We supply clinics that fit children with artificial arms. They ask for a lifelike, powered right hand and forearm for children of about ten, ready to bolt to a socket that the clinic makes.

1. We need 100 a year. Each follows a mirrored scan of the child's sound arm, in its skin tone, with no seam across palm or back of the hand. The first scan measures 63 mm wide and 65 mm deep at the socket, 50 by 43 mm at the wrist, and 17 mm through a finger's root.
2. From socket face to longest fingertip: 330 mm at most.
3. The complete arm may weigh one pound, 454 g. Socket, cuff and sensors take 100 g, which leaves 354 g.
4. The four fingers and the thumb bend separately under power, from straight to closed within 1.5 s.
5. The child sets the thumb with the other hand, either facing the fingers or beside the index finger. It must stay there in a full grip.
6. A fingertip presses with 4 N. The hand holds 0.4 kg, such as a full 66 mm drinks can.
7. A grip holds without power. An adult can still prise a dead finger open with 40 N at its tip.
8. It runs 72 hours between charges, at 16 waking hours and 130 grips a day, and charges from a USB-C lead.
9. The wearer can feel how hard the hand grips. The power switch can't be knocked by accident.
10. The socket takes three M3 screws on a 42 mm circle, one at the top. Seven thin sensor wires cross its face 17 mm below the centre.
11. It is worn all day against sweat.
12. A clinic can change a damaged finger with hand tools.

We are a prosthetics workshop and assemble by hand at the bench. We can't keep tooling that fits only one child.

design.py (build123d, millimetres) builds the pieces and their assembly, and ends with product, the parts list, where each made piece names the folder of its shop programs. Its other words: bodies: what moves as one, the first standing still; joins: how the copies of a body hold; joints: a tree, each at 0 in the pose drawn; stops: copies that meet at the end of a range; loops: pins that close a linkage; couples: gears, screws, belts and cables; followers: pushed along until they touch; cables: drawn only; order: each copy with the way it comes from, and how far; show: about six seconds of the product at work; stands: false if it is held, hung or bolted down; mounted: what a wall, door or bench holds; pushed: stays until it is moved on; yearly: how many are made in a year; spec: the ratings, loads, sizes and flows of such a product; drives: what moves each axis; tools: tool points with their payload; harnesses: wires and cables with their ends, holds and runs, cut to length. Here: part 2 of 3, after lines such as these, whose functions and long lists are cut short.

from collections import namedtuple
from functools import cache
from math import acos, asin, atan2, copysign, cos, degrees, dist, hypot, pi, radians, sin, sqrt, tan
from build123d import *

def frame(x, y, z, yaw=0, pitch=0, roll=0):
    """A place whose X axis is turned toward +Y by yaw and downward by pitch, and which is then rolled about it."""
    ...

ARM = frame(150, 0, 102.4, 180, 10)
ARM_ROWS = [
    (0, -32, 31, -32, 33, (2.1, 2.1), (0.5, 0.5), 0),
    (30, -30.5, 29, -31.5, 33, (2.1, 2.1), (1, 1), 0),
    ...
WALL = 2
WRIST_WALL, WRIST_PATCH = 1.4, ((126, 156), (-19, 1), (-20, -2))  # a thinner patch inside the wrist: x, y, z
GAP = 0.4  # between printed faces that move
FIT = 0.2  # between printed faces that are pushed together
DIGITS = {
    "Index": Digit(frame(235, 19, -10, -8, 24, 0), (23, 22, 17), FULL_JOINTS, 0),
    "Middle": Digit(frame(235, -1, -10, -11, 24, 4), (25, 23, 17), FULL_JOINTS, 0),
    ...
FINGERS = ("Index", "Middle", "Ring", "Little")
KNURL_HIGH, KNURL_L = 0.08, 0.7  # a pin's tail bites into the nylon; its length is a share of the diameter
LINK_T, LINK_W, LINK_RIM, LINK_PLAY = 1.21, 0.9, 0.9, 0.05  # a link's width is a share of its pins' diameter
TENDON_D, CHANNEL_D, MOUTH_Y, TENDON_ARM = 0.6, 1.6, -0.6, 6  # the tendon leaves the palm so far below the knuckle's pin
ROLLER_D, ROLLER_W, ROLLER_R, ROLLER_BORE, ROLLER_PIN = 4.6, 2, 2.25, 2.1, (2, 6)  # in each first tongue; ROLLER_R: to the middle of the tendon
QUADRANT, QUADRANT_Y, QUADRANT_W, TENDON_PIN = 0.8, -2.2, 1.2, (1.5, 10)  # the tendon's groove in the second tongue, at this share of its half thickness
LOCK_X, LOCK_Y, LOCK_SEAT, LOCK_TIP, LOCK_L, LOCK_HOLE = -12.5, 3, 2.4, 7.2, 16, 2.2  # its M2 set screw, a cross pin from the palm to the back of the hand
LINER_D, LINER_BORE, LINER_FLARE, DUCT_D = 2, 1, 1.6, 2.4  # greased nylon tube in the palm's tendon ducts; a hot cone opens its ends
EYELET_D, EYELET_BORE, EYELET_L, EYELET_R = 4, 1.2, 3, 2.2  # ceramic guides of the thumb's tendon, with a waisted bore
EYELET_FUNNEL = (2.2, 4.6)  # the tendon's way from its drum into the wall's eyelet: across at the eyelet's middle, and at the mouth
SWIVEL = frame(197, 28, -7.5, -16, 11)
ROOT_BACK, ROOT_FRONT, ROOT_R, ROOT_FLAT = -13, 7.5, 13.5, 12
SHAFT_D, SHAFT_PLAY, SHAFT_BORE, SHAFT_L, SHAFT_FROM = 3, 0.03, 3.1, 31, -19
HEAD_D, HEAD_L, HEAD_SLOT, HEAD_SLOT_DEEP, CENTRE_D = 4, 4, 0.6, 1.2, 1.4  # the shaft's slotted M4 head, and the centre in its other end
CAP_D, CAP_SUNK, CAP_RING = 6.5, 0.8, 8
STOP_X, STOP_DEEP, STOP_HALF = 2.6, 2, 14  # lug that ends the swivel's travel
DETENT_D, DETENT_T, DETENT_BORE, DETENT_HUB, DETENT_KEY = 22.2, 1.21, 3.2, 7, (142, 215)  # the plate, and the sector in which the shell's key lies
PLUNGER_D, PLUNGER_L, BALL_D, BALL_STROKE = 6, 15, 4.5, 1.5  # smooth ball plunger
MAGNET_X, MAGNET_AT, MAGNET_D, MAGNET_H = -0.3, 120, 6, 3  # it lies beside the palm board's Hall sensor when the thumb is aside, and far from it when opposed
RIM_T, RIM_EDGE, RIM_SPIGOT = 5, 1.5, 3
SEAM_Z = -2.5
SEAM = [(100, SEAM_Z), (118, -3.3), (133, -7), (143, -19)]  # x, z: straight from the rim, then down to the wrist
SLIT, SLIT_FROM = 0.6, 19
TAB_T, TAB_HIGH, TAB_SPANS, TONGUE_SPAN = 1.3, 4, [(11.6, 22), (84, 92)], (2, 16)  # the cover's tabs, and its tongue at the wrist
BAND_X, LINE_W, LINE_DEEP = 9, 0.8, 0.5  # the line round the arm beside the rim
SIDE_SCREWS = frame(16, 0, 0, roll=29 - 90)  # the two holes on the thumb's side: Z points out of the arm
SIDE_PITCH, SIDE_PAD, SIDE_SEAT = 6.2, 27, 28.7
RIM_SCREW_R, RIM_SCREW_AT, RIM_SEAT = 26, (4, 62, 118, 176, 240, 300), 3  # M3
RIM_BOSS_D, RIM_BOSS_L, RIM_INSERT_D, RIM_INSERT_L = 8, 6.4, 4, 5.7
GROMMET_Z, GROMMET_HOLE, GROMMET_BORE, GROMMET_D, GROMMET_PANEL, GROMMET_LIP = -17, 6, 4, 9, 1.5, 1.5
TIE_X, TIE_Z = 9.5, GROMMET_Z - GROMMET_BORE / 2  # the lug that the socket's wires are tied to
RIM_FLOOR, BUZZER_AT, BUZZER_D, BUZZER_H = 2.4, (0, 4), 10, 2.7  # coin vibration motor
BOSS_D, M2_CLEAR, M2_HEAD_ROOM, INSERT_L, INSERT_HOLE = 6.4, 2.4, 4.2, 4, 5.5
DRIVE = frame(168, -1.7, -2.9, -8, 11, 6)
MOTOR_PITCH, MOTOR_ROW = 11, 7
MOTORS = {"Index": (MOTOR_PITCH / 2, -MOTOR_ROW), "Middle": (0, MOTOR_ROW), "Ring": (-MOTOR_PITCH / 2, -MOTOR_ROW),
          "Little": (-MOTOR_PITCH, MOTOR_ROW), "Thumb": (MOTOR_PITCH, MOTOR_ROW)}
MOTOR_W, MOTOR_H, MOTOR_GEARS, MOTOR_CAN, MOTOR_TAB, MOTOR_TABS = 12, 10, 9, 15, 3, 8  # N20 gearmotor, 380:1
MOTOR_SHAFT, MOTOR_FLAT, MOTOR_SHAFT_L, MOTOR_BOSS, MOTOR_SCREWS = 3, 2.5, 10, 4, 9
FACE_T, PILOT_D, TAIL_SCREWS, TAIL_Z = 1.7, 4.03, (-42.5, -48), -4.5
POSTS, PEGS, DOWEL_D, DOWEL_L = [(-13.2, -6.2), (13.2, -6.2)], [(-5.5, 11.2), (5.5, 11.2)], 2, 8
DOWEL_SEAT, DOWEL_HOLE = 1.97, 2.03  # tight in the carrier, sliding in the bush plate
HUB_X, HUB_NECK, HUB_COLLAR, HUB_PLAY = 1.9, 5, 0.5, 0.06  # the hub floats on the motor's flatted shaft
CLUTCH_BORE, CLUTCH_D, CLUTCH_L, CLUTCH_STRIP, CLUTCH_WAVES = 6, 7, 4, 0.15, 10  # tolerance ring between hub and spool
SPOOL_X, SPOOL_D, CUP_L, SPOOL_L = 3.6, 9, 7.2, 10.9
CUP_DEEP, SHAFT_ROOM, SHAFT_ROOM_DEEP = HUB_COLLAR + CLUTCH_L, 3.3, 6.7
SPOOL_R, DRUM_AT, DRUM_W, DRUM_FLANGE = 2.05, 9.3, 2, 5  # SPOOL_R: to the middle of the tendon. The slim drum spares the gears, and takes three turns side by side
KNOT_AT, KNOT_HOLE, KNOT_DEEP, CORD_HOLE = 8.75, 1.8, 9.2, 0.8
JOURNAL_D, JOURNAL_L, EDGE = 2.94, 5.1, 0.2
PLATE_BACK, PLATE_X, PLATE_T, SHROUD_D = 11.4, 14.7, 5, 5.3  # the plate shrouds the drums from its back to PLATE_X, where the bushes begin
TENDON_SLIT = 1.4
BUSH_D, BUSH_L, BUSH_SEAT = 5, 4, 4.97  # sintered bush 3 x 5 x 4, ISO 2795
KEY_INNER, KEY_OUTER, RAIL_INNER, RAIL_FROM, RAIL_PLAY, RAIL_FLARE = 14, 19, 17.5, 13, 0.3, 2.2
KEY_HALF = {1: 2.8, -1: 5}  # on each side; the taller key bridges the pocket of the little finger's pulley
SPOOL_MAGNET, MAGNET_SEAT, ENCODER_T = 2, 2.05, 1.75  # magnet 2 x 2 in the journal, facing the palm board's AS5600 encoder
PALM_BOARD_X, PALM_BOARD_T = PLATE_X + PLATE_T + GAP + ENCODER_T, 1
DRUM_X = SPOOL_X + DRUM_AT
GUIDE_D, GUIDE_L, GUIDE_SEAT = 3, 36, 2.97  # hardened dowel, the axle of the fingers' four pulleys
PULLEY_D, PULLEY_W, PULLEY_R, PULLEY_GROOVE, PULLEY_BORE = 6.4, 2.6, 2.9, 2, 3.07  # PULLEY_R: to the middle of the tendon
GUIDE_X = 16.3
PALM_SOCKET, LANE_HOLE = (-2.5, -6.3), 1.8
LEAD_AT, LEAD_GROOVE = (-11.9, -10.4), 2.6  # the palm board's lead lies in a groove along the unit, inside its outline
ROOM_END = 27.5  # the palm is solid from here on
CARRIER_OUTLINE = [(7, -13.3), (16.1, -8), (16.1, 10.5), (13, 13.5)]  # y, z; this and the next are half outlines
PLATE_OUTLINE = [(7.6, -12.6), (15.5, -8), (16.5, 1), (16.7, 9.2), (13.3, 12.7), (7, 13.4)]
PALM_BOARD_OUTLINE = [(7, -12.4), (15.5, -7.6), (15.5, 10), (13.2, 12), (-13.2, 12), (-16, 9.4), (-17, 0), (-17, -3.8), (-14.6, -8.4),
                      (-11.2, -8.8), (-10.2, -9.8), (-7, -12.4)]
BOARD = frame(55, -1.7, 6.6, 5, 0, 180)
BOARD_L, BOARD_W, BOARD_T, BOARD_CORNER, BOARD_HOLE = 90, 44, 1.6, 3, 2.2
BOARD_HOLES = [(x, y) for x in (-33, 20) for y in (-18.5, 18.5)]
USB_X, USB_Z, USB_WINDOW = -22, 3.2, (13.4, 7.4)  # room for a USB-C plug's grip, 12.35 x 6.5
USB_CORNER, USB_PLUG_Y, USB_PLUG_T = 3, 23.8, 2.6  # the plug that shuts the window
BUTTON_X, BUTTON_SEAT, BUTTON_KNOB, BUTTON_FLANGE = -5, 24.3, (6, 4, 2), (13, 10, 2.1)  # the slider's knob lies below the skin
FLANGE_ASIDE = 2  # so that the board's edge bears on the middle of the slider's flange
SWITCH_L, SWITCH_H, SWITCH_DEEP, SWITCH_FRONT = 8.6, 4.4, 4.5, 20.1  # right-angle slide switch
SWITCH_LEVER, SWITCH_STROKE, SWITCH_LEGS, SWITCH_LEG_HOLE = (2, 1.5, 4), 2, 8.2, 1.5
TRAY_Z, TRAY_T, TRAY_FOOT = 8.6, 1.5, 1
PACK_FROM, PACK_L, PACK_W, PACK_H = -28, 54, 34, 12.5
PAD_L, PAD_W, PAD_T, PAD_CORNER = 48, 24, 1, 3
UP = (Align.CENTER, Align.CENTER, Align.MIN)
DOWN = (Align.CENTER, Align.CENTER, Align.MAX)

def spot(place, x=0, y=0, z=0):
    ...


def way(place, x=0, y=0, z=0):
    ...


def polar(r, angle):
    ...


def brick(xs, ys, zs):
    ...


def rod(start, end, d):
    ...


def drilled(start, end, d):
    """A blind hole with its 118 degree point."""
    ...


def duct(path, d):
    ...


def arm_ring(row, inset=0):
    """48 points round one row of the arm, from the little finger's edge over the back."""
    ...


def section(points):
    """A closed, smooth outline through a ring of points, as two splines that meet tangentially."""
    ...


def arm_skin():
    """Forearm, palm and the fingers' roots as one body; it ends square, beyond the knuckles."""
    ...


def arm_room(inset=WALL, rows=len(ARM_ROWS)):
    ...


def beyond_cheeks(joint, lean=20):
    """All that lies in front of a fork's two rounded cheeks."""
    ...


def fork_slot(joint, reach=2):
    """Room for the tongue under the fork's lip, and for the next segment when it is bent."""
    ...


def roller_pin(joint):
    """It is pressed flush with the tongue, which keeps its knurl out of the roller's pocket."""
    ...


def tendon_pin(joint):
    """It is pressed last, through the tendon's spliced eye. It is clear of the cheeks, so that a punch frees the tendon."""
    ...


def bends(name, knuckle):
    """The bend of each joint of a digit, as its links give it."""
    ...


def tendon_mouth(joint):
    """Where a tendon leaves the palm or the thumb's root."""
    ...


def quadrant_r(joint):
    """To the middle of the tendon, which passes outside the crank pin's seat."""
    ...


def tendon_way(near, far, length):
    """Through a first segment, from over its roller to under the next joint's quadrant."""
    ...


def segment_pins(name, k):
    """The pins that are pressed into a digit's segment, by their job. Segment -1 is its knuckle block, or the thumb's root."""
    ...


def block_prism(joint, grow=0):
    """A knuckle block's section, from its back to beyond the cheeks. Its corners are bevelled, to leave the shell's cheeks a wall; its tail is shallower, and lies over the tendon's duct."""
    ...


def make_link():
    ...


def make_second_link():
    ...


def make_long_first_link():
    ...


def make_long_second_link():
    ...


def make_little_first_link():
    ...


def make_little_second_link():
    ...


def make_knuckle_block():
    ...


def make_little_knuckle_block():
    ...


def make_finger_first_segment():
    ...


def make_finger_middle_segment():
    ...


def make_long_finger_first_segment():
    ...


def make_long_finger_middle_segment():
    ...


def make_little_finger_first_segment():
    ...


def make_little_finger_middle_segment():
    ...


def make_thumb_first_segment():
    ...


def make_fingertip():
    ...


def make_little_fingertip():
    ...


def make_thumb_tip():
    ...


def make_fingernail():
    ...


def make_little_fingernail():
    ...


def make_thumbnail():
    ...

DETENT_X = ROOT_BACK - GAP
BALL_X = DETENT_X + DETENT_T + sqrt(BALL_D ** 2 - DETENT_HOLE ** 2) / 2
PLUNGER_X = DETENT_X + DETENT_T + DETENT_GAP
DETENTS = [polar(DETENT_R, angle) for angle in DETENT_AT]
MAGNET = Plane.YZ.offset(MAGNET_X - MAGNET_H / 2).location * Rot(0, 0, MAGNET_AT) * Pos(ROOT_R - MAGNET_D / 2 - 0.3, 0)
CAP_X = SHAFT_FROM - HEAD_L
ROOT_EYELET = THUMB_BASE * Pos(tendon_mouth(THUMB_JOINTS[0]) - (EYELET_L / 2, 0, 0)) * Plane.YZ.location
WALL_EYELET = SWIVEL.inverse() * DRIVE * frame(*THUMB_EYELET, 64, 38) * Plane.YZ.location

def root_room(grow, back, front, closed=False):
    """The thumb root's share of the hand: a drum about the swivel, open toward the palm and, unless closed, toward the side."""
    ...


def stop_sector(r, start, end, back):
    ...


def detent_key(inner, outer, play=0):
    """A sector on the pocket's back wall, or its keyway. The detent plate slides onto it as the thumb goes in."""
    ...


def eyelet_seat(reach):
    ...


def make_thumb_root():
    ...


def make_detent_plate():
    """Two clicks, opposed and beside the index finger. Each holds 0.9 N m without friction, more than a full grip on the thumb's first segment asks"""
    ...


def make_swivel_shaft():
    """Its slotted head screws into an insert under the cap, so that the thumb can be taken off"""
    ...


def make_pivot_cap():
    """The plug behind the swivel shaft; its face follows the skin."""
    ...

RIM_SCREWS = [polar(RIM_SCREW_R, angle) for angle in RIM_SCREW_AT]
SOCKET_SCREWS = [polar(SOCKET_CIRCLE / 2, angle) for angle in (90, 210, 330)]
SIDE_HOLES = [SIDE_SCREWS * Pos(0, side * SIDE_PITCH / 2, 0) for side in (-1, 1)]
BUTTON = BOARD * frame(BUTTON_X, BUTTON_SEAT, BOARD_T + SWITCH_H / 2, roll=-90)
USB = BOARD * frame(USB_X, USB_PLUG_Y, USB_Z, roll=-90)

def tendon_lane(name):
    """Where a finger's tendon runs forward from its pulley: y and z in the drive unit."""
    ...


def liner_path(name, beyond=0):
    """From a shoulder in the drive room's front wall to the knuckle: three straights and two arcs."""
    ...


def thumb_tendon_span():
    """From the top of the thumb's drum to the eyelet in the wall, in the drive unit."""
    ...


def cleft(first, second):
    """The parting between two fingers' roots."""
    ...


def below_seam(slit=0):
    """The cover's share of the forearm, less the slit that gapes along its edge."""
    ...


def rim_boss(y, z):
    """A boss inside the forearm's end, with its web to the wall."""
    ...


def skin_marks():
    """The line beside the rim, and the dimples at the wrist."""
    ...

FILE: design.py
def shell_hollow():
    """The room inside the shell, less all that stands into it"""
    with BuildPart(mode=Mode.PRIVATE) as room:
        add(arm_room())
        split(bisect_by=Plane(spot(DRIVE, ROOM_END), z_dir=way(DRIVE, x=-1)))
        add(arm_room(WRIST_WALL, 8) & brick(*WRIST_PATCH))  # the drive unit's corner passes here on its way in
        # wall round the thumb's pocket, thicker behind the detent plate, and the bosses for shaft and eyelet
        add(SWIVEL * rod((ROOT_BACK - 2, 0, 0), (30, 0, 0), 2 * (ROOT_R + GAP + 1.4)), mode=Mode.SUBTRACT)
        add(SWIVEL * brick((ROOT_BACK - 2, 30), (-ROOT_FLAT - GAP - 1.4, 30), (-30, 0)), mode=Mode.SUBTRACT)
        add(SWIVEL * rod((-45, 0, 0), (ROOT_BACK, 0, 0), CAP_D + 4), mode=Mode.SUBTRACT)
        add(SWIVEL * rod((ROOT_BACK - 4, 0, 0), (ROOT_BACK, 0, 0), DETENT_D + 2), mode=Mode.SUBTRACT)
        add(SWIVEL * WALL_EYELET * rod((0, 0, -EYELET_L / 2 - 1), (0, 0, EYELET_L), EYELET_D + 2.4), mode=Mode.SUBTRACT)
        # rails for the drive unit
        add([DRIVE * brick((RAIL_FROM, PALM_BOARD_X - GAP), (side * RAIL_INNER, side * 40), (-half - 3, half + 3)) for side, half in KEY_HALF.items()], mode=Mode.SUBTRACT)
        # pillars for the forearm board, and the pad for the two side screws
        with Locations(*(BOARD * Pos(x, y) for x, y in BOARD_HOLES)):
            Cone(BOSS_D / 2 + 1.5, BOSS_D / 2, 30, align=DOWN, mode=Mode.SUBTRACT)
        add(SIDE_SCREWS * brick((-20, 5), (-7.5, 7.5), (SIDE_PAD, 40)), mode=Mode.SUBTRACT)
        # two ribs: between them and the bosses, the cover's rear tabs pass its share of the arm's bending load to the shell
        rib = TAB_SPANS[0][1] + FIT
        add(brick((rib, rib + 4), (-40, 40), (SEAM_Z - 1, SEAM_Z + TAB_HIGH + 1)) - arm_room(WALL + FIT + TAB_T, 8), mode=Mode.SUBTRACT)
    return room.part


def make_shell():
    hollow, bosses = shell_hollow(), [rim_boss(y, z) for y, z in RIM_SCREWS if z > SEAM_Z]
    key = detent_key(DETENT_HUB / 2 + GAP, DETENT_D / 2 - GAP)
    pockets = [DIGITS[name].root * block_prism(DIGITS[name].joints[0], FIT) for name in FINGERS]
    ducts = [duct(liner_path(name, beyond=1), DUCT_D) for name in FINGERS]
    funnel = Solid.make_cone(*(d / 2 for d in EYELET_FUNNEL), EYELET_L, Plane.YX)
    with BuildPart() as shell:
        add(arm_skin())
        split(bisect_by=Plane.YZ.offset(RIM_T))
        add(skin_marks(), mode=Mode.SUBTRACT)
        # knuckles
        add([cleft(DIGITS[a], DIGITS[b]) for a, b in zip(FINGERS, FINGERS[1:])], mode=Mode.SUBTRACT)
        for name in FINGERS:
            add(DIGITS[name].root * beyond_cheeks(DIGITS[name].joints[0], lean=0), mode=Mode.SUBTRACT)
        add([DIGITS[name].root * fork_slot(DIGITS[name].joints[0]) for name in FINGERS], mode=Mode.SUBTRACT)
        add(pockets, mode=Mode.SUBTRACT)
        with Locations(*(DIGITS[name].root * Pos(LOCK_X, LOCK_Y, LOCK_TIP) for name in FINGERS)):
            Cylinder(LOCK_HOLE / 2, LOCK_L + 5, align=DOWN, mode=Mode.SUBTRACT)  # for the blocks' set screws
        # the hollow, the cover's opening and the tendons' ducts
        add(hollow, mode=Mode.SUBTRACT)
        add(below_seam(), mode=Mode.SUBTRACT)
        add(ducts, mode=Mode.SUBTRACT)
        with Locations(*(DRIVE * Pos(ROOM_END - 0.2, *tendon_lane(name)) * Plane.YZ.location for name in FINGERS)):
            Cone(2.2, LINER_FLARE / 2, 1, align=UP, mode=Mode.SUBTRACT)  # funnels
            Cylinder(LINER_FLARE / 2, 1.9, align=UP, mode=Mode.SUBTRACT)
        # the thumb's pocket, with stop lug, the detent plate's key, and the seats for shaft and eyelet
        add(SWIVEL * root_room(GAP, ROOT_BACK - GAP, ROOT_FRONT + GAP), mode=Mode.SUBTRACT)
        add(SWIVEL * stop_sector(ROOT_R - STOP_DEEP, 180 - STOP_HALF, 180 + STOP_HALF, STOP_X))
        extrude(SWIVEL * (Plane.YZ.offset(DETENT_X - 1) * key), DETENT_T + 1, dir=way(SWIVEL, x=1))
        add(SWIVEL * rod((-45, 0, 0), (CAP_X, 0, 0), CAP_RING) - arm_room(LINE_DEEP), mode=Mode.SUBTRACT)
        add(SWIVEL * rod((-45, 0, 0), (CAP_X, 0, 0), CAP_D), mode=Mode.SUBTRACT)
        add(SWIVEL * rod((CAP_X, 0, 0), (SHAFT_FROM, 0, 0), HEAD_D + 1), mode=Mode.SUBTRACT)  # M4 insert
        add(SWIVEL * drilled((SHAFT_FROM - 1, 0, 0), (SHAFT_FROM + SHAFT_L + 1, 0, 0), SHAFT_D), mode=Mode.SUBTRACT)
        add(SWIVEL * WALL_EYELET * (eyelet_seat(1.5 * EYELET_L) + funnel), mode=Mode.SUBTRACT)
        # grooves in the rails, with a lead-in
        for side, half in KEY_HALF.items():
            for x, play in ((RAIL_FROM - FIT, RAIL_FLARE), (PLATE_X + BUSH_L / 2, RAIL_PLAY), (PLATE_X + BUSH_L, RAIL_PLAY)):
                with BuildSketch(Plane(DRIVE * Plane.YZ.offset(x).location * Pos(side * KEY_INNER, 0))):
                    Rectangle(2 * (KEY_OUTER - KEY_INNER) + RAIL_PLAY + play, 2 * (half + play))
            loft(ruled=True, mode=Mode.SUBTRACT)
        # bosses and holes at the rim
        add(bosses)
        add([rod((0, y, z), (RIM_T + RIM_BOSS_L, y, z), RIM_INSERT_D) for y, z in RIM_SCREWS if z > SEAM_Z], mode=Mode.SUBTRACT)
        with Locations(*(hole * Pos(0, 0, SIDE_SEAT + 4) for hole in SIDE_HOLES)):
            CounterBoreHole(0.9, 1.6, 4, 7)
        # the board's inserts, the charging window and the power button's seat
        with Locations(*(BOARD * Pos(x, y) for x, y in BOARD_HOLES)):
            Hole(1.5, INSERT_HOLE)
        with BuildSketch(Plane(USB)):
            RectangleRounded(*USB_WINDOW, USB_CORNER)
        extrude(amount=5, both=True, mode=Mode.SUBTRACT)
        (knob_l, knob_w, _), (flange_l, flange_w, flange_t), run = BUTTON_KNOB, BUTTON_FLANGE, SWITCH_STROKE + GAP
        with Locations(BUTTON * Pos(0, FLANGE_ASIDE)):
            Box(flange_l + run + 2, flange_w + 2, 2)
            Box(flange_l + run + GAP, flange_w + GAP, flange_t, align=DOWN, mode=Mode.SUBTRACT)
            Box(SWITCH_LEVER[0] + run + 1, flange_w, flange_t, align=(Align.CENTER, Align.MAX, Align.MAX), mode=Mode.SUBTRACT)  # the switch lever's way in
        with BuildSketch(Plane(BUTTON)):
            RectangleRounded(knob_l + run, knob_w + GAP, 1)
        extrude(amount=5, mode=Mode.SUBTRACT)
    return shell.part


def cover_tabs():
    """Tabs and a tongue that stand on the cover's inside and reach under the shell's edge"""
    nose = SEAM[-1][0]
    with BuildPart(mode=Mode.PRIVATE) as tabs:
        add([brick(span, (-40, 40), (SEAM_Z - 5, SEAM_Z + TAB_HIGH)) for span in TAB_SPANS])
        add(brick((nose - 11, nose + 1), TONGUE_SPAN, (-25, -5)))
        add(arm_room(WALL / 2, 8), mode=Mode.INTERSECT)
        add(arm_room(WALL + FIT + TAB_T, 8), mode=Mode.SUBTRACT)
        add(brick((RIM_T + 1, nose + 5), (-45, 45), (-45, 45)) - arm_room(WALL + FIT, 8) - Pos(-0.6, 0, -1) * below_seam(), mode=Mode.SUBTRACT)
    return tabs.part


def make_forearm_cover():
    tabs, screws = cover_tabs(), [(y, z) for y, z in RIM_SCREWS if z < SEAM_Z]
    bosses = [rim_boss(y, z) for y, z in screws]
    with BuildPart() as cover:
        add(arm_skin())
        add(below_seam(SLIT), mode=Mode.INTERSECT)
        add(skin_marks(), mode=Mode.SUBTRACT)
        add(arm_room(), mode=Mode.SUBTRACT)
        add(tabs)
        add(bosses)
        add([rod((0, y, z), (RIM_T + RIM_BOSS_L, y, z), RIM_INSERT_D) for y, z in screws], mode=Mode.SUBTRACT)
    return cover.part


def make_end_rim():
    outline = lambda inset: Face(section(arm_ring(ARM_ROWS[0], inset)))
    with BuildPart() as rim:
        # the spigot, notched for the bosses and the pad
        extrude(outline(WALL + 0.6), RIM_T + RIM_SPIGOT, dir=(1, 0, 0))
        chamfer(rim.faces().sort_by(Axis.X)[-1].edges(), 0.6)
        extrude(outline(WALL + 2.2), RIM_T + RIM_SPIGOT, dir=(1, 0, 0), mode=Mode.SUBTRACT)
        with Locations(*(Plane.YZ * Pos(1.07 * y, 1.07 * z) for y, z in RIM_SCREWS)):
            Hole(RIM_BOSS_D / 2 + 1.2)
        add(SIDE_SCREWS * brick((-20, 5), (-13, 10), (20, 40)), mode=Mode.SUBTRACT)
        # the plate with its rounded edge, and the tab for the two side screws
        extrude(outline(0), RIM_T, dir=(1, 0, 0))
        fillet(rim.faces().sort_by(Axis.X)[0].outer_wire().edges(), RIM_EDGE)
        add(SIDE_SCREWS * brick((-12, 3.5), (-6, 6), (SIDE_PAD - 4, SIDE_PAD)))
        with Locations(*(hole * Pos(0, 0, SIDE_PAD) for hole in SIDE_HOLES)):
            Hole(1.3, 5)
        # hollow for the vibration motor, seat for the grommet, holes for screws and the socket's inserts
        add(rod((RIM_FLOOR, 0, 1), (RIM_T, 0, 1), 32), mode=Mode.SUBTRACT)
        with Locations(Plane.YZ.offset(RIM_T) * Pos(0, GROMMET_Z)):
            CounterBoreHole(GROMMET_HOLE / 2, GROMMET_D / 2 + 1, RIM_T - GROMMET_PANEL)
        with Locations(*(frame(0, y, z, pitch=-90) for y, z in RIM_SCREWS)):
            CounterBoreHole(1.7, 3, RIM_SEAT)
        with Locations(*(Plane.YZ.offset(RIM_T) * Pos(y, z) for y, z in SOCKET_SCREWS)):
            CounterBoreHole(1.7, 2, INSERT_L)
        # the cable tie's lug
        with BuildSketch(Plane.XZ):
            Polygon((RIM_T - 1, TIE_Z - 4), (RIM_T + 1, TIE_Z), (TIE_X + 3.5, TIE_Z), (TIE_X + 3.5, TIE_Z - 3.5), (TIE_X + 1.8, TIE_Z - 3.5), (TIE_X + 1.8, TIE_Z - 2.5),
                    (TIE_X - 1.8, TIE_Z - 2.5), (TIE_X - 1.8, TIE_Z - 5), (RIM_T - 1, TIE_Z - 8), align=None)
        extrude(amount=2, both=True)
    return rim.part


def make_power_button():
    """A slider, worked with a fingernail. Its flange runs between the shell and the board's edge, and forks the switch's lever"""
    (knob_l, knob_w, knob_h), (lever_l, lever_w, _) = BUTTON_KNOB, SWITCH_LEVER
    with BuildPart() as button:
        with BuildSketch():
            RectangleRounded(knob_l, knob_w, 1)
        extrude(amount=knob_h)
        with Locations((0, 0, knob_h)):
            with GridLocations(2, 0, 2, 1):
                Box(0.9, knob_w, 1.2, mode=Mode.SUBTRACT)
        with Locations((0, FLANGE_ASIDE)):
            Box(*BUTTON_FLANGE, align=DOWN)
        add(brick((-lever_l / 2 - FIT, lever_l / 2 + FIT), (-BUTTON_FLANGE[1], lever_w / 2 + GAP), (-BUTTON_FLANGE[2], 0)), mode=Mode.SUBTRACT)
    return button.part


# ---------------------------------------------------------------- drive unit, in its own frame
def whole_outline(half):
    return [*half, *((-y, z) for y, z in reversed(half))]


def lead_groove():
    """For the palm board's lead, along carrier and bush plate. It is open outward, so that the lead is laid in with its plugs on."""
    (y, z), (dy, dz) = LEAD_AT, polar(LEAD_GROOVE, 240)
    with BuildPart(mode=Mode.PRIVATE) as groove:
        with BuildSketch(Plane.YZ):
            SlotCenterPoint((y + dy, z + dz), (y, z), LEAD_GROOVE)
        extrude(amount=PALM_BOARD_X)
    return groove.part


def make_motor_carrier():
    """A face plate for five motors, a spine between their rows, and a tail that is screwed to the battery tray."""
    groove = lead_groove()
    with BuildPart() as carrier:
        with BuildSketch(Plane.YZ) as face:
            Polygon(*whole_outline(CARRIER_OUTLINE), align=None)
            fillet(face.vertices(), 2)
        extrude(amount=FACE_T)
        with BuildSketch():
            Polygon(*[(x, -y) for y, x in whole_outline([(3.5, -24), (15, -16), (16, 0)])], align=None)
        extrude(amount=MOTOR_ROW - MOTOR_W / 2 - 0.1, both=True)
        with BuildSketch(Plane.XZ):
            Polygon((-20, 0.9), (TAIL_SCREWS[1] - 3, 0.9), (TAIL_SCREWS[1] - 3, TAIL_Z), (TAIL_SCREWS[0] + 3, TAIL_Z), (TAIL_SCREWS[0] + 4, -0.9), (-20, -0.9), align=None)
        extrude(amount=3.5, both=True)
        with Locations(*((x, 0, 0) for x in TAIL_SCREWS)):
            Hole(1.5)
        with Locations(*(Plane.YZ * Pos(y, z) for y, z in POSTS)):
            Cylinder(2.7, PLATE_BACK, align=UP)
        with Locations(*(Plane.YZ * Pos(y, z) for y, z in PEGS)):
            Cylinder(2.1, PLATE_BACK, align=UP)
        add([drilled((PLATE_BACK, y, z), (PLATE_BACK - DOWEL_L / 2, y, z), DOWEL_SEAT) for y, z in PEGS], mode=Mode.SUBTRACT)
        with Locations(*(Plane.YZ.offset(PLATE_BACK) * Pos(y, z) for y, z in POSTS)):
            Hole(1.5, INSERT_HOLE)
        with BuildSketch(Plane.YZ):
            with Locations(*MOTORS.values()):
                Circle(PILOT_D / 2)
                with GridLocations(0, MOTOR_SCREWS, 1, 2):
                    Circle(0.9)
        extrude(amount=FACE_T, mode=Mode.SUBTRACT)
        add(groove, mode=Mode.SUBTRACT)
    return carrier.part


def make_bush_plate():
    """It shrouds the drums, so that a slack tendon stays on them, carries bushes and pulleys, and leads the tendons' pull through two keys into the shell's rails."""
    front, (drum, eyelet), groove = PLATE_X + PLATE_T, thumb_tendon_span(), lead_groove()
    with BuildPart() as plate:
        add([brick((PLATE_BACK, PLATE_X + BUSH_L), (side * KEY_INNER, side * KEY_OUTER), (-half, half)) for side, half in KEY_HALF.items()])
        with BuildSketch(Plane.YZ.offset(PLATE_BACK)) as face:
            Polygon(*whole_outline(PLATE_OUTLINE), align=None)
            fillet(face.vertices(), 2)
        extrude(amount=front - PLATE_BACK)
        with Locations(*(Plane.YZ.offset(front) * Pos(y, z) for y, z in POSTS)):
            Cylinder(2.2, PALM_BOARD_X - front, align=UP)
            Hole(M2_CLEAR / 2)
        with Locations(*(Plane.YZ * Pos(y, z) for y, z in PEGS)):
            Hole(DOWEL_HOLE / 2)
        # each spool's shroud, and its bush's seat with a lip
        with Locations(*(Plane.YZ * Pos(y, z) for y, z in MOTORS.values())):
            Hole(BUSH_D / 2 - 0.6)
        add([drilled((PLATE_BACK, y, z), (PLATE_X, y, z), SHROUD_D) for y, z in MOTORS.values()], mode=Mode.SUBTRACT)
        add([drilled((PLATE_X, y, z), (PLATE_X + BUSH_L, y, z), BUSH_SEAT) for y, z in MOTORS.values()], mode=Mode.SUBTRACT)
        # slits through which the tendons leave the shrouds
        with BuildSketch(Plane.YZ.offset(PLATE_BACK)):
            with Locations(*((tendon_lane(name)[0], 0.4 * MOTORS[name][1]) for name in FINGERS)):
                Rectangle(TENDON_SLIT, 1.2 * MOTOR_ROW)
            SlotCenterPoint((eyelet.Y, eyelet.Z), (drum.Y, drum.Z), TENDON_SLIT)
        extrude(amount=DRUM_X + DRUM_W / 2 - PLATE_BACK, mode=Mode.SUBTRACT)
        add(groove, mode=Mode.SUBTRACT)
        # the pulleys' pockets, and their axle's bore
        with BuildSketch(*(Plane.XZ.offset(-tendon_lane(name)[0]) for name in FINGERS)):
            SlotCenterPoint((front, 0), (GUIDE_X, 0), PULLEY_D + 0.5)
        extrude(amount=PULLEY_W / 2 + FIT, both=True, mode=Mode.SUBTRACT)
        with Locations(Plane.XZ * Pos(GUIDE_X, 0)):
            Hole(GUIDE_SEAT / 2)
    return plate.part


def make_spool():
    """A cup for the clutch, the drum, and a journal that runs in a bush and carries the encoder's magnet. The tendon's knot lies inside the drum."""
    r, flange, drum, end = SPOOL_D / 2, DRUM_FLANGE / 2, SPOOL_R - TENDON_D / 2, SPOOL_L + JOURNAL_L
    near, far = DRUM_AT - DRUM_W / 2, DRUM_AT + DRUM_W / 2
    with BuildPart() as spool:
        with BuildSketch(Plane.XZ):
            Polygon((0, CUP_DEEP), (CLUTCH_D / 2, CUP_DEEP), (CLUTCH_D / 2, EDGE), (CLUTCH_D / 2 + EDGE, 0), (r - EDGE, 0), (r, EDGE),
                    (r, CUP_L), (flange, CUP_L), (flange, near), (drum, near), (drum, far), (flange, far), (flange, SPOOL_L),
                    (JOURNAL_D / 2, SPOOL_L), (JOURNAL_D / 2, end - EDGE), (JOURNAL_D / 2 - EDGE, end), (0, end), align=None)
        revolve(axis=Axis.Z)
        add(drilled((0, 0, 0), (0, 0, SHAFT_ROOM_DEEP), SHAFT_ROOM), mode=Mode.SUBTRACT)
        add(drilled((0, 0, end), (0, 0, end - SPOOL_MAGNET), MAGNET_SEAT), mode=Mode.SUBTRACT)
        add(drilled((0, 0, 0), (0, 0, KNOT_DEEP), KNOT_HOLE), mode=Mode.SUBTRACT)
        add(rod((0, -r, KNOT_AT), (0, 0, KNOT_AT), CORD_HOLE), mode=Mode.SUBTRACT)
    return spool.part


def make_spool_hub():
    """Its bore takes the N20's flatted 3 mm shaft. It carries the tolerance ring, which slips before the gears are harmed, and lets a dead hand be prised open."""
    neck, collar, seat, end = HUB_NECK / 2, (CLUTCH_D - HUB_PLAY) / 2, CLUTCH_BORE / 2, CUP_DEEP
    with BuildPart() as hub:
        with BuildSketch(Plane.XZ):
            Polygon((0, HUB_X - SPOOL_X), (neck, HUB_X - SPOOL_X), (neck, 0), (collar, 0), (collar, HUB_COLLAR), (seat, HUB_COLLAR), (seat, end - EDGE),
                    (seat - EDGE, end), (0, end), align=None)
        revolve(axis=Axis.Z)
        with BuildSketch():
            Circle((MOTOR_SHAFT + HUB_PLAY) / 2)
            with Locations((0, MOTOR_FLAT + HUB_PLAY / 2)):
                Rectangle(2 * MOTOR_SHAFT, MOTOR_SHAFT, mode=Mode.SUBTRACT)
        extrude(amount=end, both=True, mode=Mode.SUBTRACT)
    return hub.part


def sheave(d, width, r, bore):
    with BuildPart() as part:
        with BuildSketch(Plane.XZ):
            Rectangle(d / 2, width, align=(Align.MIN, Align.CENTER))
            with Locations((r + (PULLEY_GROOVE - TENDON_D) / 2, 0)):
                Circle(PULLEY_GROOVE / 2, mode=Mode.SUBTRACT)
        revolve(axis=Axis.Z)
        Hole(bore / 2)
    return part.part


def make_tendon_pulley():
    """It turns a finger's tendon from its drum toward the knuckle."""
    return sheave(PULLEY_D, PULLEY_W, PULLEY_R, PULLEY_BORE)


def make_tendon_roller():
    """The tendon rolls over it as the knuckle bends."""
    return sheave(ROLLER_D, ROLLER_W, ROLLER_R, ROLLER_BORE)


def make_palm_board():
    with BuildPart() as board:
        with BuildSketch():
            Polygon(*PALM_BOARD_OUTLINE, align=None)
            with Locations(*POSTS):
                Circle(BOARD_HOLE / 2, mode=Mode.SUBTRACT)
            with Locations(*(tendon_lane(name) for name in FINGERS)):
                Circle(LANE_HOLE / 2, mode=Mode.SUBTRACT)
        extrude(amount=PALM_BOARD_T)
    return board.part


# ---------------------------------------------------------------- forearm board and battery, in the board's frame
TAIL = BOARD.inverse() * DRIVE * frame(sum(TAIL_SCREWS) / 2, 0, TAIL_Z, roll=180)


def make_forearm_board():
    with BuildPart() as board:
        with BuildSketch():
            RectangleRounded(BOARD_L, BOARD_W, BOARD_CORNER)
            with Locations(*BOARD_HOLES):
                Circle(BOARD_HOLE / 2, mode=Mode.SUBTRACT)
            with Locations(*((BUTTON_X + side * SWITCH_LEGS / 2, SWITCH_FRONT - SWITCH_DEEP / 2) for side in (-1, 1))):
                Circle(SWITCH_LEG_HOLE / 2, mode=Mode.SUBTRACT)
        extrude(amount=BOARD_T)
    return board.part


def make_battery_tray():
    """It stands over the board on the board's own screws; its nose holds the drive unit in its rails."""
    top, nose, pitch = TRAY_Z + TRAY_T, TAIL.position, TAIL_SCREWS[0] - TAIL_SCREWS[1]
    (back, _), (front, half) = BOARD_HOLES[0], BOARD_HOLES[-1]
    middle, pack_end = PACK_FROM + PACK_L / 2, PACK_FROM + PACK_L + 0.5
    with BuildPart() as tray:
        # floor, fence round the pack, and the rib that stiffens the nose
        with BuildSketch(Plane.XY.offset(TRAY_Z)):
            Polygon((back, -half), (front + 8, -half), (nose.X + 6, nose.Y - 5), (nose.X + 6, nose.Y + 6), (front + 8, half), (back, half), align=None)
        extrude(amount=TRAY_T)
        with BuildSketch(Plane.XY.offset(top)):
            with Locations((middle, 0)):
                RectangleRounded(PACK_L + 3.4, PACK_W + 3.4, 2)
                Rectangle(PACK_L + 1, PACK_W + 1, mode=Mode.SUBTRACT)
            with Locations((PACK_FROM, 0)):
                Rectangle(6, PACK_W - 6, mode=Mode.SUBTRACT)
            Polygon((pack_end, -1), (nose.X - 8, nose.Y - 2), (nose.X - 8, nose.Y), (pack_end, 1), align=None)
        extrude(amount=4)
        # feet
        with Locations(*((x, y, BOARD_T) for x, y in BOARD_HOLES)):
            Cylinder(3, top - BOARD_T, align=UP)
        with Locations(*((x, y, BOARD_T + TRAY_FOOT + 15) for x, y in BOARD_HOLES)):
            CounterBoreHole(M2_CLEAR / 2, M2_HEAD_ROOM / 2, 15)
        # seat for the carrier's tail, with slots that take up the drive unit's place
        add(TAIL * brick((-6.5, 6.5), (-3.5, 3.5), (0, 10)) & brick((0, 100), (-50, 50), (-10, top)))
        with BuildSketch(Plane(TAIL).offset(2.2)):
            SlotCenterToCenter(pitch + 1, M2_HEAD_ROOM)
        extrude(amount=10, mode=Mode.SUBTRACT)
        with BuildSketch(Plane(TAIL)):
            with GridLocations(pitch, 0, 2, 1):
                SlotCenterToCenter(0.8, M2_CLEAR)
        extrude(amount=10, mode=Mode.SUBTRACT)
    return tray.part


def make_battery_pad():
    with BuildPart() as pad:
        with BuildSketch():
            RectangleRounded(PAD_L, PAD_W, PAD_CORNER)
        extrude(amount=PAD_T)
    return pad.part


# ---------------------------------------------------------------- bought parts
def make_gearmotor():
    end = -MOTOR_GEARS - MOTOR_CAN
    with BuildPart() as motor:
        Box(MOTOR_W, MOTOR_H, 1.5, align=DOWN)  # front plate
        with Locations((0, 0, 1 - MOTOR_GEARS)):
            Box(MOTOR_W, MOTOR_H, 1, align=DOWN)
        with Locations((MOTOR_W / 2 - 1.1, 1.1 - MOTOR_H / 2, -0.5), (1.1 - MOTOR_W / 2, MOTOR_H / 2 - 1.1, -0.5)):
            Cylinder(1, MOTOR_GEARS - 1, align=DOWN)  # posts between the plates
        with Locations((-1.8, -1.8, 0.8 - MOTOR_GEARS)):
            Cylinder(2.9, MOTOR_GEARS - 5.8, align=UP)
        Cylinder(MOTOR_BOSS / 2, 0.8, align=UP)
        Cylinder(MOTOR_SHAFT / 2 + 0.03, 4, mode=Mode.SUBTRACT)
        with GridLocations(MOTOR_SCREWS, 0, 2, 1):
            Cylinder(0.8, 4, mode=Mode.SUBTRACT)
        with BuildSketch(Plane.XY.offset(-MOTOR_GEARS)):
            Circle(MOTOR_W / 2)
            Rectangle(MOTOR_W + 1, MOTOR_H, mode=Mode.INTERSECT)
        extrude(amount=-MOTOR_CAN)
        with Locations((0, 0, end)):
            Cylinder(2.5, 1, align=DOWN)  # rear bearing
            with GridLocations(MOTOR_TABS, 0, 2, 1):
                Box(0.4, 1.8, MOTOR_TAB, align=DOWN)  # terminals
    return motor.part

def make_gearmotor_shaft():
    with BuildPart() as shaft:
        with Locations((0, 0, -4.5)):
            Cylinder(MOTOR_SHAFT / 2, MOTOR_SHAFT_L + 4.5, align=UP)
        add(brick((-2, 2), (MOTOR_FLAT - MOTOR_SHAFT / 2, 2), (1, MOTOR_SHAFT_L)), mode=Mode.SUBTRACT)
        with BuildSketch(Plane.XY.offset(-4.5)):
            Circle(3.3)
            with PolarLocations(3.5, 22):
                Rectangle(0.9, 0.5)  # teeth of the last gear
        extrude(amount=2.8)
    return shaft.part


def ring(bore, d, length, edge=0, align=UP):
    with BuildPart() as part:
        Cylinder(d / 2, length, align=align)
        if edge:
            chamfer(part.edges().filter_by(GeomType.CIRCLE), edge)
        if bore:
            Hole(bore / 2)
    return part.part


def make_knurled_pin(d, length):
    with BuildPart() as pin:
        Cylinder(d / 2, length - KNURL_L * d, align=UP)
        chamfer(pin.edges().sort_by(Axis.Z)[0], 0.1 * d)
        with BuildSketch(Plane.XY.offset(length - KNURL_L * d)):
            Polygon(*(polar(d / 2 + (-1) ** k * KNURL_HIGH, 15 * k) for k in range(24)), align=None)
        extrude(amount=KNURL_L * d)
    return pin.part


def make_clutch_ring():
    """A corrugated strip, drawn squeezed between hub and spool."""
    def outline(inner, outer):
        return [polar(outer if k % 4 < 2 else inner, 360 / CLUTCH_WAVES * (k // 2 / 2 + k % 2 / 6)) for k in range(4 * CLUTCH_WAVES)]
    inner, outer = CLUTCH_BORE / 2 - 0.03, CLUTCH_D / 2 + 0.03
    with BuildPart() as clutch:
        with BuildSketch():
            Polygon(*outline(inner + CLUTCH_STRIP, outer), align=None)
            Polygon(*outline(inner, outer - CLUTCH_STRIP), align=None, mode=Mode.SUBTRACT)
        extrude(amount=CLUTCH_L)
    return clutch.part


def make_eyelet():
    with BuildPart() as eyelet:
        Cylinder(EYELET_D / 2, EYELET_L)
        with BuildSketch(Plane.XZ):
            Rectangle(EYELET_D / 2, EYELET_L, align=(Align.MIN, Align.CENTER))
            with Locations((EYELET_BORE / 2 + EYELET_R, 0)):
                Circle(EYELET_R, mode=Mode.SUBTRACT)
        revolve(axis=Axis.Z, mode=Mode.SUBTRACT)
    return eyelet.part


def liner(name):
    path = liner_path(name)
    with BuildPart() as tube:
        add(duct(path, LINER_D))
        add(duct(path, LINER_BORE), mode=Mode.SUBTRACT)
        with Locations(Plane(path @ 0, z_dir=path % 0), Plane(path @ 1, z_dir=-(path % 1))):
            Cone(LINER_FLARE / 2, 0.4 * LINER_BORE, LINER_BORE, align=UP, mode=Mode.SUBTRACT)
    return tube.part


def make_cap_screw(d, length):
    """ISO 4762"""
    head, key = {1.6: (3, 1.5), 2: (3.8, 1.5), 3: (5.5, 2.5)}[d]
    with BuildPart() as screw:
        Cylinder(head / 2, d, align=UP)
        Cylinder(d / 2, length, align=DOWN)
        chamfer(screw.edges().filter_by(GeomType.CIRCLE).group_by(Axis.Z)[0], 0.12 * d)
        with BuildSketch(Plane.XY.offset(d)):
            RegularPolygon(key / 2, 6, major_radius=False)
        extrude(amount=-0.55 * d, mode=Mode.SUBTRACT)
    return screw.part


def make_set_screw(d, length):
    """ISO 4026"""
    with BuildPart() as screw:
        Cylinder(d / 2, length, align=DOWN)
        chamfer(screw.edges().sort_by(Axis.Z)[0], 0.12 * d)
        with BuildSketch():
            RegularPolygon(0.45 * d / 2, 6, major_radius=False)
        extrude(amount=-1.2, mode=Mode.SUBTRACT)
    return screw.part


def make_detent_plunger():
    with BuildPart() as body:
        Cylinder(PLUNGER_D / 2, PLUNGER_L, align=DOWN)
        chamfer(body.edges().filter_by(GeomType.CIRCLE), 0.3)
        Cylinder(BALL_D / 2 - 0.08, 1, align=DOWN, mode=Mode.SUBTRACT)  # the mouth is rolled in, and keeps the ball
        with Locations((0, 0, -0.15)):
            Cylinder(BALL_D / 2 + 0.05, PLUNGER_L - 2, align=DOWN, mode=Mode.SUBTRACT)  # room for the spring
    return body.part


def make_detent_ball():
    with BuildPart() as ball:
        Sphere(BALL_D / 2)
    return ball.part


def make_battery():
    with BuildPart() as pack:
        Box(PACK_L, PACK_W, PACK_H, align=UP)
        fillet(pack.edges().filter_by(Axis.X), 3)
    return pack.part


def make_power_switch():
    """Its three pins and two legs, which are soldered through the board, aren't drawn"""
    with BuildPart() as switch:
        Box(SWITCH_L, SWITCH_H, SWITCH_DEEP, align=DOWN)
        Box(SWITCH_LEVER[0] + SWITCH_STROKE, SWITCH_LEVER[1] + 0.2, 1, align=DOWN, mode=Mode.SUBTRACT)
    return switch.part


def make_power_switch_lever():
    length, width, proud = SWITCH_LEVER
    with BuildPart() as lever:
        with Locations((0, 0, proud)):
            Box(length, width, proud + 0.95, align=DOWN)
    return lever.part


def make_port_plug():
    """A hollow bung whose lip is squeezed into the charging window; a fingernail lifts it by its notch."""
    (length, width), squeeze = USB_WINDOW, 0.15
    with BuildPart() as plug:
        with BuildSketch():
            RectangleRounded(length + 2 * squeeze, width + 2 * squeeze, USB_CORNER + squeeze)
        extrude(amount=USB_PLUG_T)
        chamfer(plug.faces().sort_by(Axis.Z)[0].edges(), 0.4)
        with BuildSketch():
            RectangleRounded(length - 2, width - 2, USB_CORNER - 1)
        extrude(amount=USB_PLUG_T / 3, mode=Mode.SUBTRACT)
        with Locations((length / 2 - 2.5, 0, USB_PLUG_T)):
            Box(1, width / 2, 1.6, mode=Mode.SUBTRACT)
    return plug.part


def make_grommet():
    with BuildPart() as grommet:
        with Locations((0, 0, -GROMMET_LIP)):
            Cylinder(GROMMET_D / 2, GROMMET_PANEL + 2 * GROMMET_LIP, align=UP)
        fillet(grommet.edges().filter_by(GeomType.CIRCLE), 1)
        with BuildSketch():
            Circle(GROMMET_D)
            Circle(GROMMET_HOLE / 2, mode=Mode.SUBTRACT)
        extrude(amount=GROMMET_PANEL, mode=Mode.SUBTRACT)
        Hole(GROMMET_BORE / 2)
    return grommet.part


def make_sensor_plug():
    """JST XH housing, 3 ways; the wires enter at z = 0."""
    with BuildPart() as plug:
        Box(8.3, 4.1, 7.8, align=UP)
        with Locations((0, 0.8, 0)):
            Box(9.8, 5.7, 1, align=UP)
        with Locations((-2.5, 2.3, 0), (2.5, 2.3, 0)):
            Box(0.9, 0.7, 7, align=UP)  # keys
        with GridLocations(2.5, 0, 3, 1):
            Box(1.9, 2.6, 2, align=UP, mode=Mode.SUBTRACT)
            Box(0.9, 0.9, 7.8, align=UP, mode=Mode.SUBTRACT)
    return plug.part


# ---------------------------------------------------------------- places in the product
AT_DRIVE, AT_SWIVEL, AT_BOARD = ARM * DRIVE, ARM * SWIVEL, ARM * BOARD
FORWARD = Plane.YZ.location  # turns a part's Z along X
BACKWARD = Rot(0, -90, 0)


def chain(name):
    """Each joint of a digit, with the frames of its fork and of the segment that it carries."""
    digit, out = DIGITS[name], []
    fork = ARM * digit.root
    for joint, length, bend in zip(digit.joints, digit.lengths, bends(name, digit.bend)):
        carried = fork * Rot(0, bend, 0)
        out.append((joint, fork, carried))
        fork = carried * Pos(length, 0, 0)
    return out


def segment_at(name, k):
    return chain(name)[k][2] if k >= 0 else ARM * DIGITS[name].root


def link_ends(name, k):
    """Where the link in a segment sits on its anchor pin and on its crank pin."""
    anchor, crank = segment_pins(name, k - 1)["anchor"], segment_pins(name, k + 1)["crank"]
    return spot(segment_at(name, k - 1), anchor.x, 0, anchor.z), spot(segment_at(name, k + 1), crank.x, 0, crank.z)


def link_at(name, k):
    anchor, crank = link_ends(name, k)
    return Plane((anchor + crank) / 2, x_dir=crank - anchor, z_dir=way(segment_at(name, k), y=1)).location * Pos(0, 0, -LINK_T / 2)


def pin_place(name, k, job):
    """Pins go in from the side away from the thumb; those in the thumb's root from its hidden side."""
    pin, side = segment_pins(name, k)[job], -1 if (name, k) == ("Thumb", -1) else 1
    return segment_at(name, k) * frame(pin.x, side * pin.seat, pin.z, roll=90 * side)


def axle(name, x):
    """On a motor's axis: Z forward, Y toward the shaft's flat, which faces away from the other row."""
    y, z = MOTORS[name]
    return AT_DRIVE * Pos(x, y, z) * FORWARD * Rot(0, 0, 0 if z > 0 else 180)


PIN_SIZES = {"Knuckle pin": (3, 12), "Joint pin 16": (3, 16), "Joint pin 13": (2.5, 13), "Joint pin 12": (2.5, 12), "Joint pin 10": (2, 10),
             **{f"Link pin {n}": (1.5, n) for n in (6, 10, 12)}, **{f"Heavy link pin {n}": (2, n) for n in (7, 8, 11, 12)}, "Roller pin": ROLLER_PIN}
PINS = {piece: [(name, k, job) for name, digit in DIGITS.items() for k in range(-1, len(digit.joints)) for job, pin in segment_pins(name, k).items()
                if (pin.d, pin.length) == size] for piece, size in PIN_SIZES.items()}
LINKS = {"Link": [("Index", 0), ("Ring", 0)], "Second link": [("Index", 1), ("Ring", 1)], "Long first link": [("Middle", 0), ("Thumb", 0)],
         "Long second link": [("Middle", 1)], "Little first link": [("Little", 0)], "Little second link": [("Little", 1)]}
AT_PACK = AT_BOARD * Pos(PACK_FROM + PACK_L / 2, 0, TRAY_Z + TRAY_T + PAD_T)
AT_SWITCH, SWITCHED_ON = ARM * BUTTON * Pos(0, 0, SWITCH_FRONT - BUTTON_SEAT), Pos(-SWITCH_STROKE / 2, 0, 0)
AT_PULLEYS = {name: AT_DRIVE * frame(GUIDE_X, tendon_lane(name)[0], 0, roll=90) for name in FINGERS}
AT_ROLLERS = {name: pin_place(name, 0, "roller") * Pos(0, 0, roller_pin(digit.joints[0]).seat) for name, digit in DIGITS.items()}
AT_BUZZER = ARM * Pos(RIM_FLOOR, *BUZZER_AT) * FORWARD
AT_PLUG = ARM * frame(-12, 3, -52, 180, 80, 90) * FORWARD
LOCKS = [ARM * DIGITS[name].root * Pos(LOCK_X, LOCK_Y) for name in FINGERS]
TAIL_HOLES = [AT_DRIVE * frame(x, 0, TAIL_Z, roll=180) for x in TAIL_SCREWS]

if __name__ == "__main__":
    block, first, second, tip, fingernail = make_knuckle_block(), make_finger_first_segment(), make_finger_middle_segment(), make_fingertip(), make_fingernail()
    pins, link, long_link = {piece: make_knurled_pin(*size) for piece, size in PIN_SIZES.items()}, make_link(), make_long_first_link()
    bush, magnet, dowel = ring(MOTOR_SHAFT, BUSH_D, BUSH_L, 0.2), ring(0, SPOOL_MAGNET, SPOOL_MAGNET, 0.15), ring(0, DOWEL_D, DOWEL_L, 0.3)
    motor, shaft, spool, hub, clutch, pulley = make_gearmotor(), make_gearmotor_shaft(), make_spool(), make_spool_hub(), make_clutch_ring(), make_tendon_pulley()
    motor_screw, side_screw, screw, long_screw = make_cap_screw(1.6, 3), make_cap_screw(1.6, 5), make_cap_screw(2, 6), make_cap_screw(2, 16)
    second_link, roller, ball, plunger = make_second_link(), make_tendon_roller(), make_detent_ball(), make_detent_plunger()
    rim_screw, lock_screw, eyelet = make_cap_screw(3, 8), make_set_screw(2, LOCK_L), make_eyelet()
    small_insert, insert, socket_insert = ring(1.6, 2.6, 3, align=DOWN), ring(2, 3, INSERT_L, align=DOWN), ring(3, 4, INSERT_L, align=DOWN)
    rim_insert = ring(3, RIM_INSERT_D, RIM_INSERT_L, align=DOWN)
    assembly = Compound(children=[
        ARM * make_shell(),  # Shell-1
        ARM * make_forearm_cover(),  # Forearm cover-1
        ARM * make_end_rim(),  # End rim-1
        *[ARM * DIGITS[name].root * block for name in FINGERS[:3]],  # Knuckle block
        ARM * DIGITS["Little"].root * make_little_knuckle_block(),  # Little knuckle block-1
        *[segment_at(name, 0) * first for name in ("Index", "Ring")],  # Finger first segment
        *[segment_at(name, 1) * second for name in ("Index", "Ring")],  # Finger middle segment
        segment_at("Middle", 0) * make_long_finger_first_segment(),  # Long finger first segment-1
        segment_at("Middle", 1) * make_long_finger_middle_segment(),  # Long finger middle segment-1
        segment_at("Little", 0) * make_little_finger_first_segment(),  # Little finger first segment-1
        segment_at("Little", 1) * make_little_finger_middle_segment(),  # Little finger middle segment-1
        *[segment_at(name, 2) * tip for name in FINGERS[:3]],  # Fingertip
        *[segment_at(name, 2) * fingernail for name in FINGERS[:3]],  # Fingernail
        segment_at("Little", 2) * make_little_fingertip(),  # Little fingertip-1
        segment_at("Little", 2) * make_little_fingernail(),  # Little fingernail-1
        AT_SWIVEL * make_thumb_root(),  # Thumb root-1
        segment_at("Thumb", 0) * make_thumb_first_segment(),  # Thumb first segment-1
        segment_at("Thumb", 1) * make_thumb_tip(),  # Thumb tip-1
        segment_at("Thumb", 1) * make_thumbnail(),  # Thumbnail-1
        *[link_at(*at) * link for at in LINKS["Link"]],  # Link
        *[link_at(*at) * second_link for at in LINKS["Second link"]],  # Second link
        *[link_at(*at) * long_link for at in LINKS["Long first link"]],  # Long first link
        link_at("Middle", 1) * make_long_second_link(),  # Long second link-1
        link_at("Little", 0) * make_little_first_link(),  # Little first link-1
        link_at("Little", 1) * make_little_second_link(),  # Little second link-1
        *[pin_place(*at) * pins["Knuckle pin"] for at in PINS["Knuckle pin"]],  # Knuckle pin
        *[pin_place(*at) * pins["Joint pin 16"] for at in PINS["Joint pin 16"]],  # Joint pin 16
        *[pin_place(*at) * pins["Joint pin 13"] for at in PINS["Joint pin 13"]],  # Joint pin 13
        *[pin_place(*at) * pins["Joint pin 12"] for at in PINS["Joint pin 12"]],  # Joint pin 12
        *[pin_place(*at) * pins["Joint pin 10"] for at in PINS["Joint pin 10"]],  # Joint pin 10
        *[pin_place(*at) * pins["Link pin 6"] for at in PINS["Link pin 6"]],  # Link pin 6
        *[pin_place(*at) * pins["Link pin 10"] for at in PINS["Link pin 10"]],  # Link pin 10
        *[pin_place(*at) * pins["Link pin 12"] for at in PINS["Link pin 12"]],  # Link pin 12
        *[pin_place(*at) * pins["Heavy link pin 7"] for at in PINS["Heavy link pin 7"]],  # Heavy link pin 7
        *[pin_place(*at) * pins["Heavy link pin 8"] for at in PINS["Heavy link pin 8"]],  # Heavy link pin 8
        *[pin_place(*at) * pins["Heavy link pin 11"] for at in PINS["Heavy link pin 11"]],  # Heavy link pin 11
        *[pin_place(*at) * pins["Heavy link pin 12"] for at in PINS["Heavy link pin 12"]],  # Heavy link pin 12
        *[pin_place(*at) * pins["Roller pin"] for at in PINS["Roller pin"]],  # Roller pin
        *[at * roller for at in AT_ROLLERS.values()],  # Tendon roller
        ARM * liner("Index"),  # Index liner-1
        ARM * liner("Middle"),  # Middle liner-1
        ARM * liner("Ring"),  # Ring liner-1
        ARM * liner("Little"),  # Little liner-1
        *[lock * Pos(0, 0, LOCK_SEAT) * insert for lock in LOCKS],  # Knuckle insert
        *[lock * frame(0, 0, LOCK_TIP - LOCK_L, roll=180) * lock_screw for lock in LOCKS],  # Knuckle set screw
        AT_SWIVEL * Pos(SHAFT_FROM, 0, 0) * FORWARD * make_swivel_shaft(),  # Swivel shaft-1
        AT_SWIVEL * Pos(CAP_X, 0, 0) * BACKWARD * ring(HEAD_D, HEAD_D + 1, HEAD_L, align=DOWN),  # Shaft insert-1
        AT_SWIVEL * Pos(CAP_X, 0, 0) * make_pivot_cap(),  # Pivot cap-1
        *[AT_SWIVEL * at * eyelet for at in (WALL_EYELET, ROOT_EYELET)],  # Eyelet
        AT_SWIVEL * Pos(DETENT_X, 0, 0) * FORWARD * make_detent_plate(),  # Detent plate-1
        *[AT_SWIVEL * Pos(BALL_X, *at) * ball for at in DETENTS],  # Detent ball
        *[AT_SWIVEL * Pos(PLUNGER_X, *at) * BACKWARD * plunger for at in DETENTS],  # Detent plunger
        AT_SWIVEL * MAGNET * ring(0, MAGNET_D, MAGNET_H, 0.15),  # Thumb magnet-1
        AT_DRIVE * make_motor_carrier(),  # Motor carrier-1
        AT_DRIVE * make_bush_plate(),  # Bush plate-1
        AT_DRIVE * frame(GUIDE_X, GUIDE_L / 2, 0, roll=90) * ring(0, GUIDE_D, GUIDE_L, 0.3),  # Guide pin-1
        *[at * pulley for at in AT_PULLEYS.values()],  # Tendon pulley
        *[AT_DRIVE * Pos(PLATE_BACK - DOWEL_L / 2, y, z) * FORWARD * dowel for y, z in PEGS],  # Dowel
        AT_DRIVE * Pos(PALM_BOARD_X, 0, 0) * FORWARD * make_palm_board(),  # Palm board-1
        *[axle(name, 0) * Rot(0, 0, 90) * motor for name in DIGITS],  # Gearmotor
        *[axle(name, 0) * shaft for name in DIGITS],  # Gearmotor shaft
        *[axle(name, FACE_T) * Pos(0, side * MOTOR_SCREWS / 2) * motor_screw for name in DIGITS for side in (-1, 1)],  # Motor screw
        *[axle(name, SPOOL_X) * spool for name in DIGITS],  # Spool
        *[axle(name, SPOOL_X) * hub for name in DIGITS],  # Spool hub
        *[axle(name, SPOOL_X + HUB_COLLAR) * clutch for name in DIGITS],  # Clutch ring
        *[axle(name, PLATE_X) * bush for name in DIGITS],  # Spool bush
        *[axle(name, SPOOL_X + SPOOL_L + JOURNAL_L - SPOOL_MAGNET) * magnet for name in DIGITS],  # Spool magnet
        *[AT_DRIVE * Pos(PALM_BOARD_X + PALM_BOARD_T, y, z) * FORWARD * long_screw for y, z in POSTS],  # Drive screw
        AT_BOARD * make_forearm_board(),  # Forearm board-1
        AT_SWITCH * make_power_switch(),  # Power switch-1
        AT_SWITCH * SWITCHED_ON * make_power_switch_lever(),  # Power switch lever-1
        ARM * BUTTON * SWITCHED_ON * make_power_button(),  # Power button-1
        ARM * USB * make_port_plug(),  # Port plug-1
        AT_BOARD * make_battery_tray(),  # Battery tray-1
        AT_PACK * Pos(0, 0, -PAD_T) * make_battery_pad(),  # Battery pad-1
        AT_PACK * make_battery(),  # Battery-1
        AT_BUZZER * ring(0, BUZZER_D, BUZZER_H, 0.3),  # Vibration motor-1
        ARM * Pos(0, 0, GROMMET_Z) * FORWARD * make_grommet(),  # Grommet-1
        AT_PLUG * make_sensor_plug(),  # Sensor plug-1
        *[AT_DRIVE * Pos(PLATE_BACK, y, z) * FORWARD * insert for y, z in POSTS],  # Insert
        *[hole * insert for hole in TAIL_HOLES],  # Insert
        *[AT_BOARD * Pos(x, y) * insert for x, y in BOARD_HOLES],  # Insert
        *[hole * Pos(0, 0, 2.2) * screw for hole in TAIL_HOLES],  # Screw
        *[AT_BOARD * Pos(x, y, BOARD_T + TRAY_FOOT) * screw for x, y in BOARD_HOLES],  # Screw
        *[ARM * Pos(RIM_T, y, z) * BACKWARD * rim_insert for y, z in RIM_SCREWS],  # Rim insert
        *[ARM * Pos(RIM_SEAT, y, z) * BACKWARD * rim_screw for y, z in RIM_SCREWS],  # Rim screw
        *[ARM * hole * Pos(0, 0, SIDE_PAD) * small_insert for hole in SIDE_HOLES],  # Side insert
        *[ARM * hole * Pos(0, 0, SIDE_SEAT) * side_screw for hole in SIDE_HOLES],  # Side screw
        *[ARM * Pos(RIM_T, y, z) * FORWARD * socket_insert for y, z in SOCKET_SCREWS],  # Socket insert
    ])


# ---------------------------------------------------------------- the product
def copies(piece, first, last=None):
    return [f"{piece}-{n}" for n in range(first, (last or first) + 1)]


def xyz(v):
    return [round(c, 4) for c in v]


def put(names, place, x=0, y=0, z=0, travel=15, **more):
    return {"put": names if isinstance(names, list) else [names], "from": xyz(way(place, x, y, z)), "travel": travel, **more}


def through(body, place, at, heading=(1, 0, 0)):
    return [body, xyz(spot(place, *at)), xyz(way(place, *heading))]


NUMBER = {name: k + 1 for k, name in enumerate(DIGITS)}
PARTS = {  # each digit from its fork to its nail
    "Index": ["Knuckle block-1", "Finger first segment-1", "Finger middle segment-1", "Fingertip-1", "Fingernail-1"],
    "Middle": ["Knuckle block-2", "Long finger first segment-1", "Long finger middle segment-1", "Fingertip-2", "Fingernail-2"],
    "Ring": ["Knuckle block-3", "Finger first segment-2", "Finger middle segment-2", "Fingertip-3", "Fingernail-3"],
    "Little": ["Little knuckle block-1", "Little finger first segment-1", "Little finger middle segment-1", "Little fingertip-1", "Little fingernail-1"],
    "Thumb": ["Thumb root-1", "Thumb first segment-1", "Thumb tip-1", "Thumbnail-1"],
}
PIN, LINK = ({at: f"{piece}-{n + 1}" for piece, places in kinds.items() for n, at in enumerate(places)} for kinds in (PINS, LINKS))


def body_names(name):
    return ["thumb root", "thumb first", "thumb tip"] if name == "Thumb" else ["arm", *(f"{name.lower()} {part}" for part in ("first", "second", "tip"))]


def joint_names(name):
    return ["thumb base", "thumb end joint"] if name == "Thumb" else [f"{name.lower()} {part}" for part in ("knuckle", "middle joint", "end joint")]


def tendon_path(name, knuckle):
    """The tendon's length from the palm to its pin at a bend of the knuckle, less what doesn't change."""
    near, far = DIGITS[name].joints[:2]
    roller = roller_pin(near)
    span = spot(Rot(0, knuckle, 0), roller.x, MOUTH_Y, roller.z) - tendon_mouth(near)
    wrap = radians(knuckle) + atan2(span.Z, span.X) + asin(ROLLER_R / span.length)
    return sqrt(span.length ** 2 - ROLLER_R ** 2) + wrap * ROLLER_R - quadrant_r(far) * radians(bends(name, knuckle)[1])


def spool_ratio(name, start, end):
    """Degrees of the spool for one of the knuckle, between two bends."""
    return degrees((tendon_path(name, start) - tendon_path(name, end)) / SPOOL_R) / (end - start)


def tendon(name):
    digit, bodies, spool_body = DIGITS[name], body_names(name), f"{name.lower()} spool"
    if name == "Thumb":
        (drum, eyelet), span = thumb_tendon_span(), ROOT_EYELET.position - WALL_EYELET.position
        points = [through(spool_body, AT_DRIVE, drum, eyelet - drum), through("arm", AT_DRIVE, drum + (eyelet - drum) * 0.9, eyelet - drum),
                  through("arm", AT_SWIVEL, WALL_EYELET.position + span * 0.05, span), through(bodies[0], AT_SWIVEL, ROOT_EYELET.position, span)]
    else:
        path, (lane, level), z = liner_path(name), tendon_lane(name), MOTORS[name][1]
        points = [through(spool_body, AT_DRIVE, (DRUM_X, lane, z), (0, 0, -z)), through("arm", AT_DRIVE, (DRUM_X, lane, 0), (0, 0, -z)),
                  through("arm", AT_DRIVE, (GUIDE_X, lane, level)), *(through("arm", ARM, path @ (n / 8), path % (n / 8)) for n in range(9))]
    (over, quadrant), pin = tendon_way(*digit.joints[:2], digit.lengths[0]), tendon_pin(digit.joints[1])
    x, z = polar(-quadrant.Z, -25)
    points += [through(bodies[1], segment_at(name, 0), over), through(bodies[1], segment_at(name, 0), quadrant + (over - quadrant) * 0.1 - (0, 0, 0.3), quadrant - over)]
    points += [through(bodies[2], segment_at(name, 1), at, (pin.x - x, 0, pin.z - z)) for at in ((x, QUADRANT_Y, z), (pin.x - 0.3, QUADRANT_Y, pin.z - 1))]
    # Polyethylene braid, 550 N. Its eye, its knot, and the one to three turns on its drum aren't drawn
    return {"d": TENDON_D, "finish": "white plastic", "through": points}
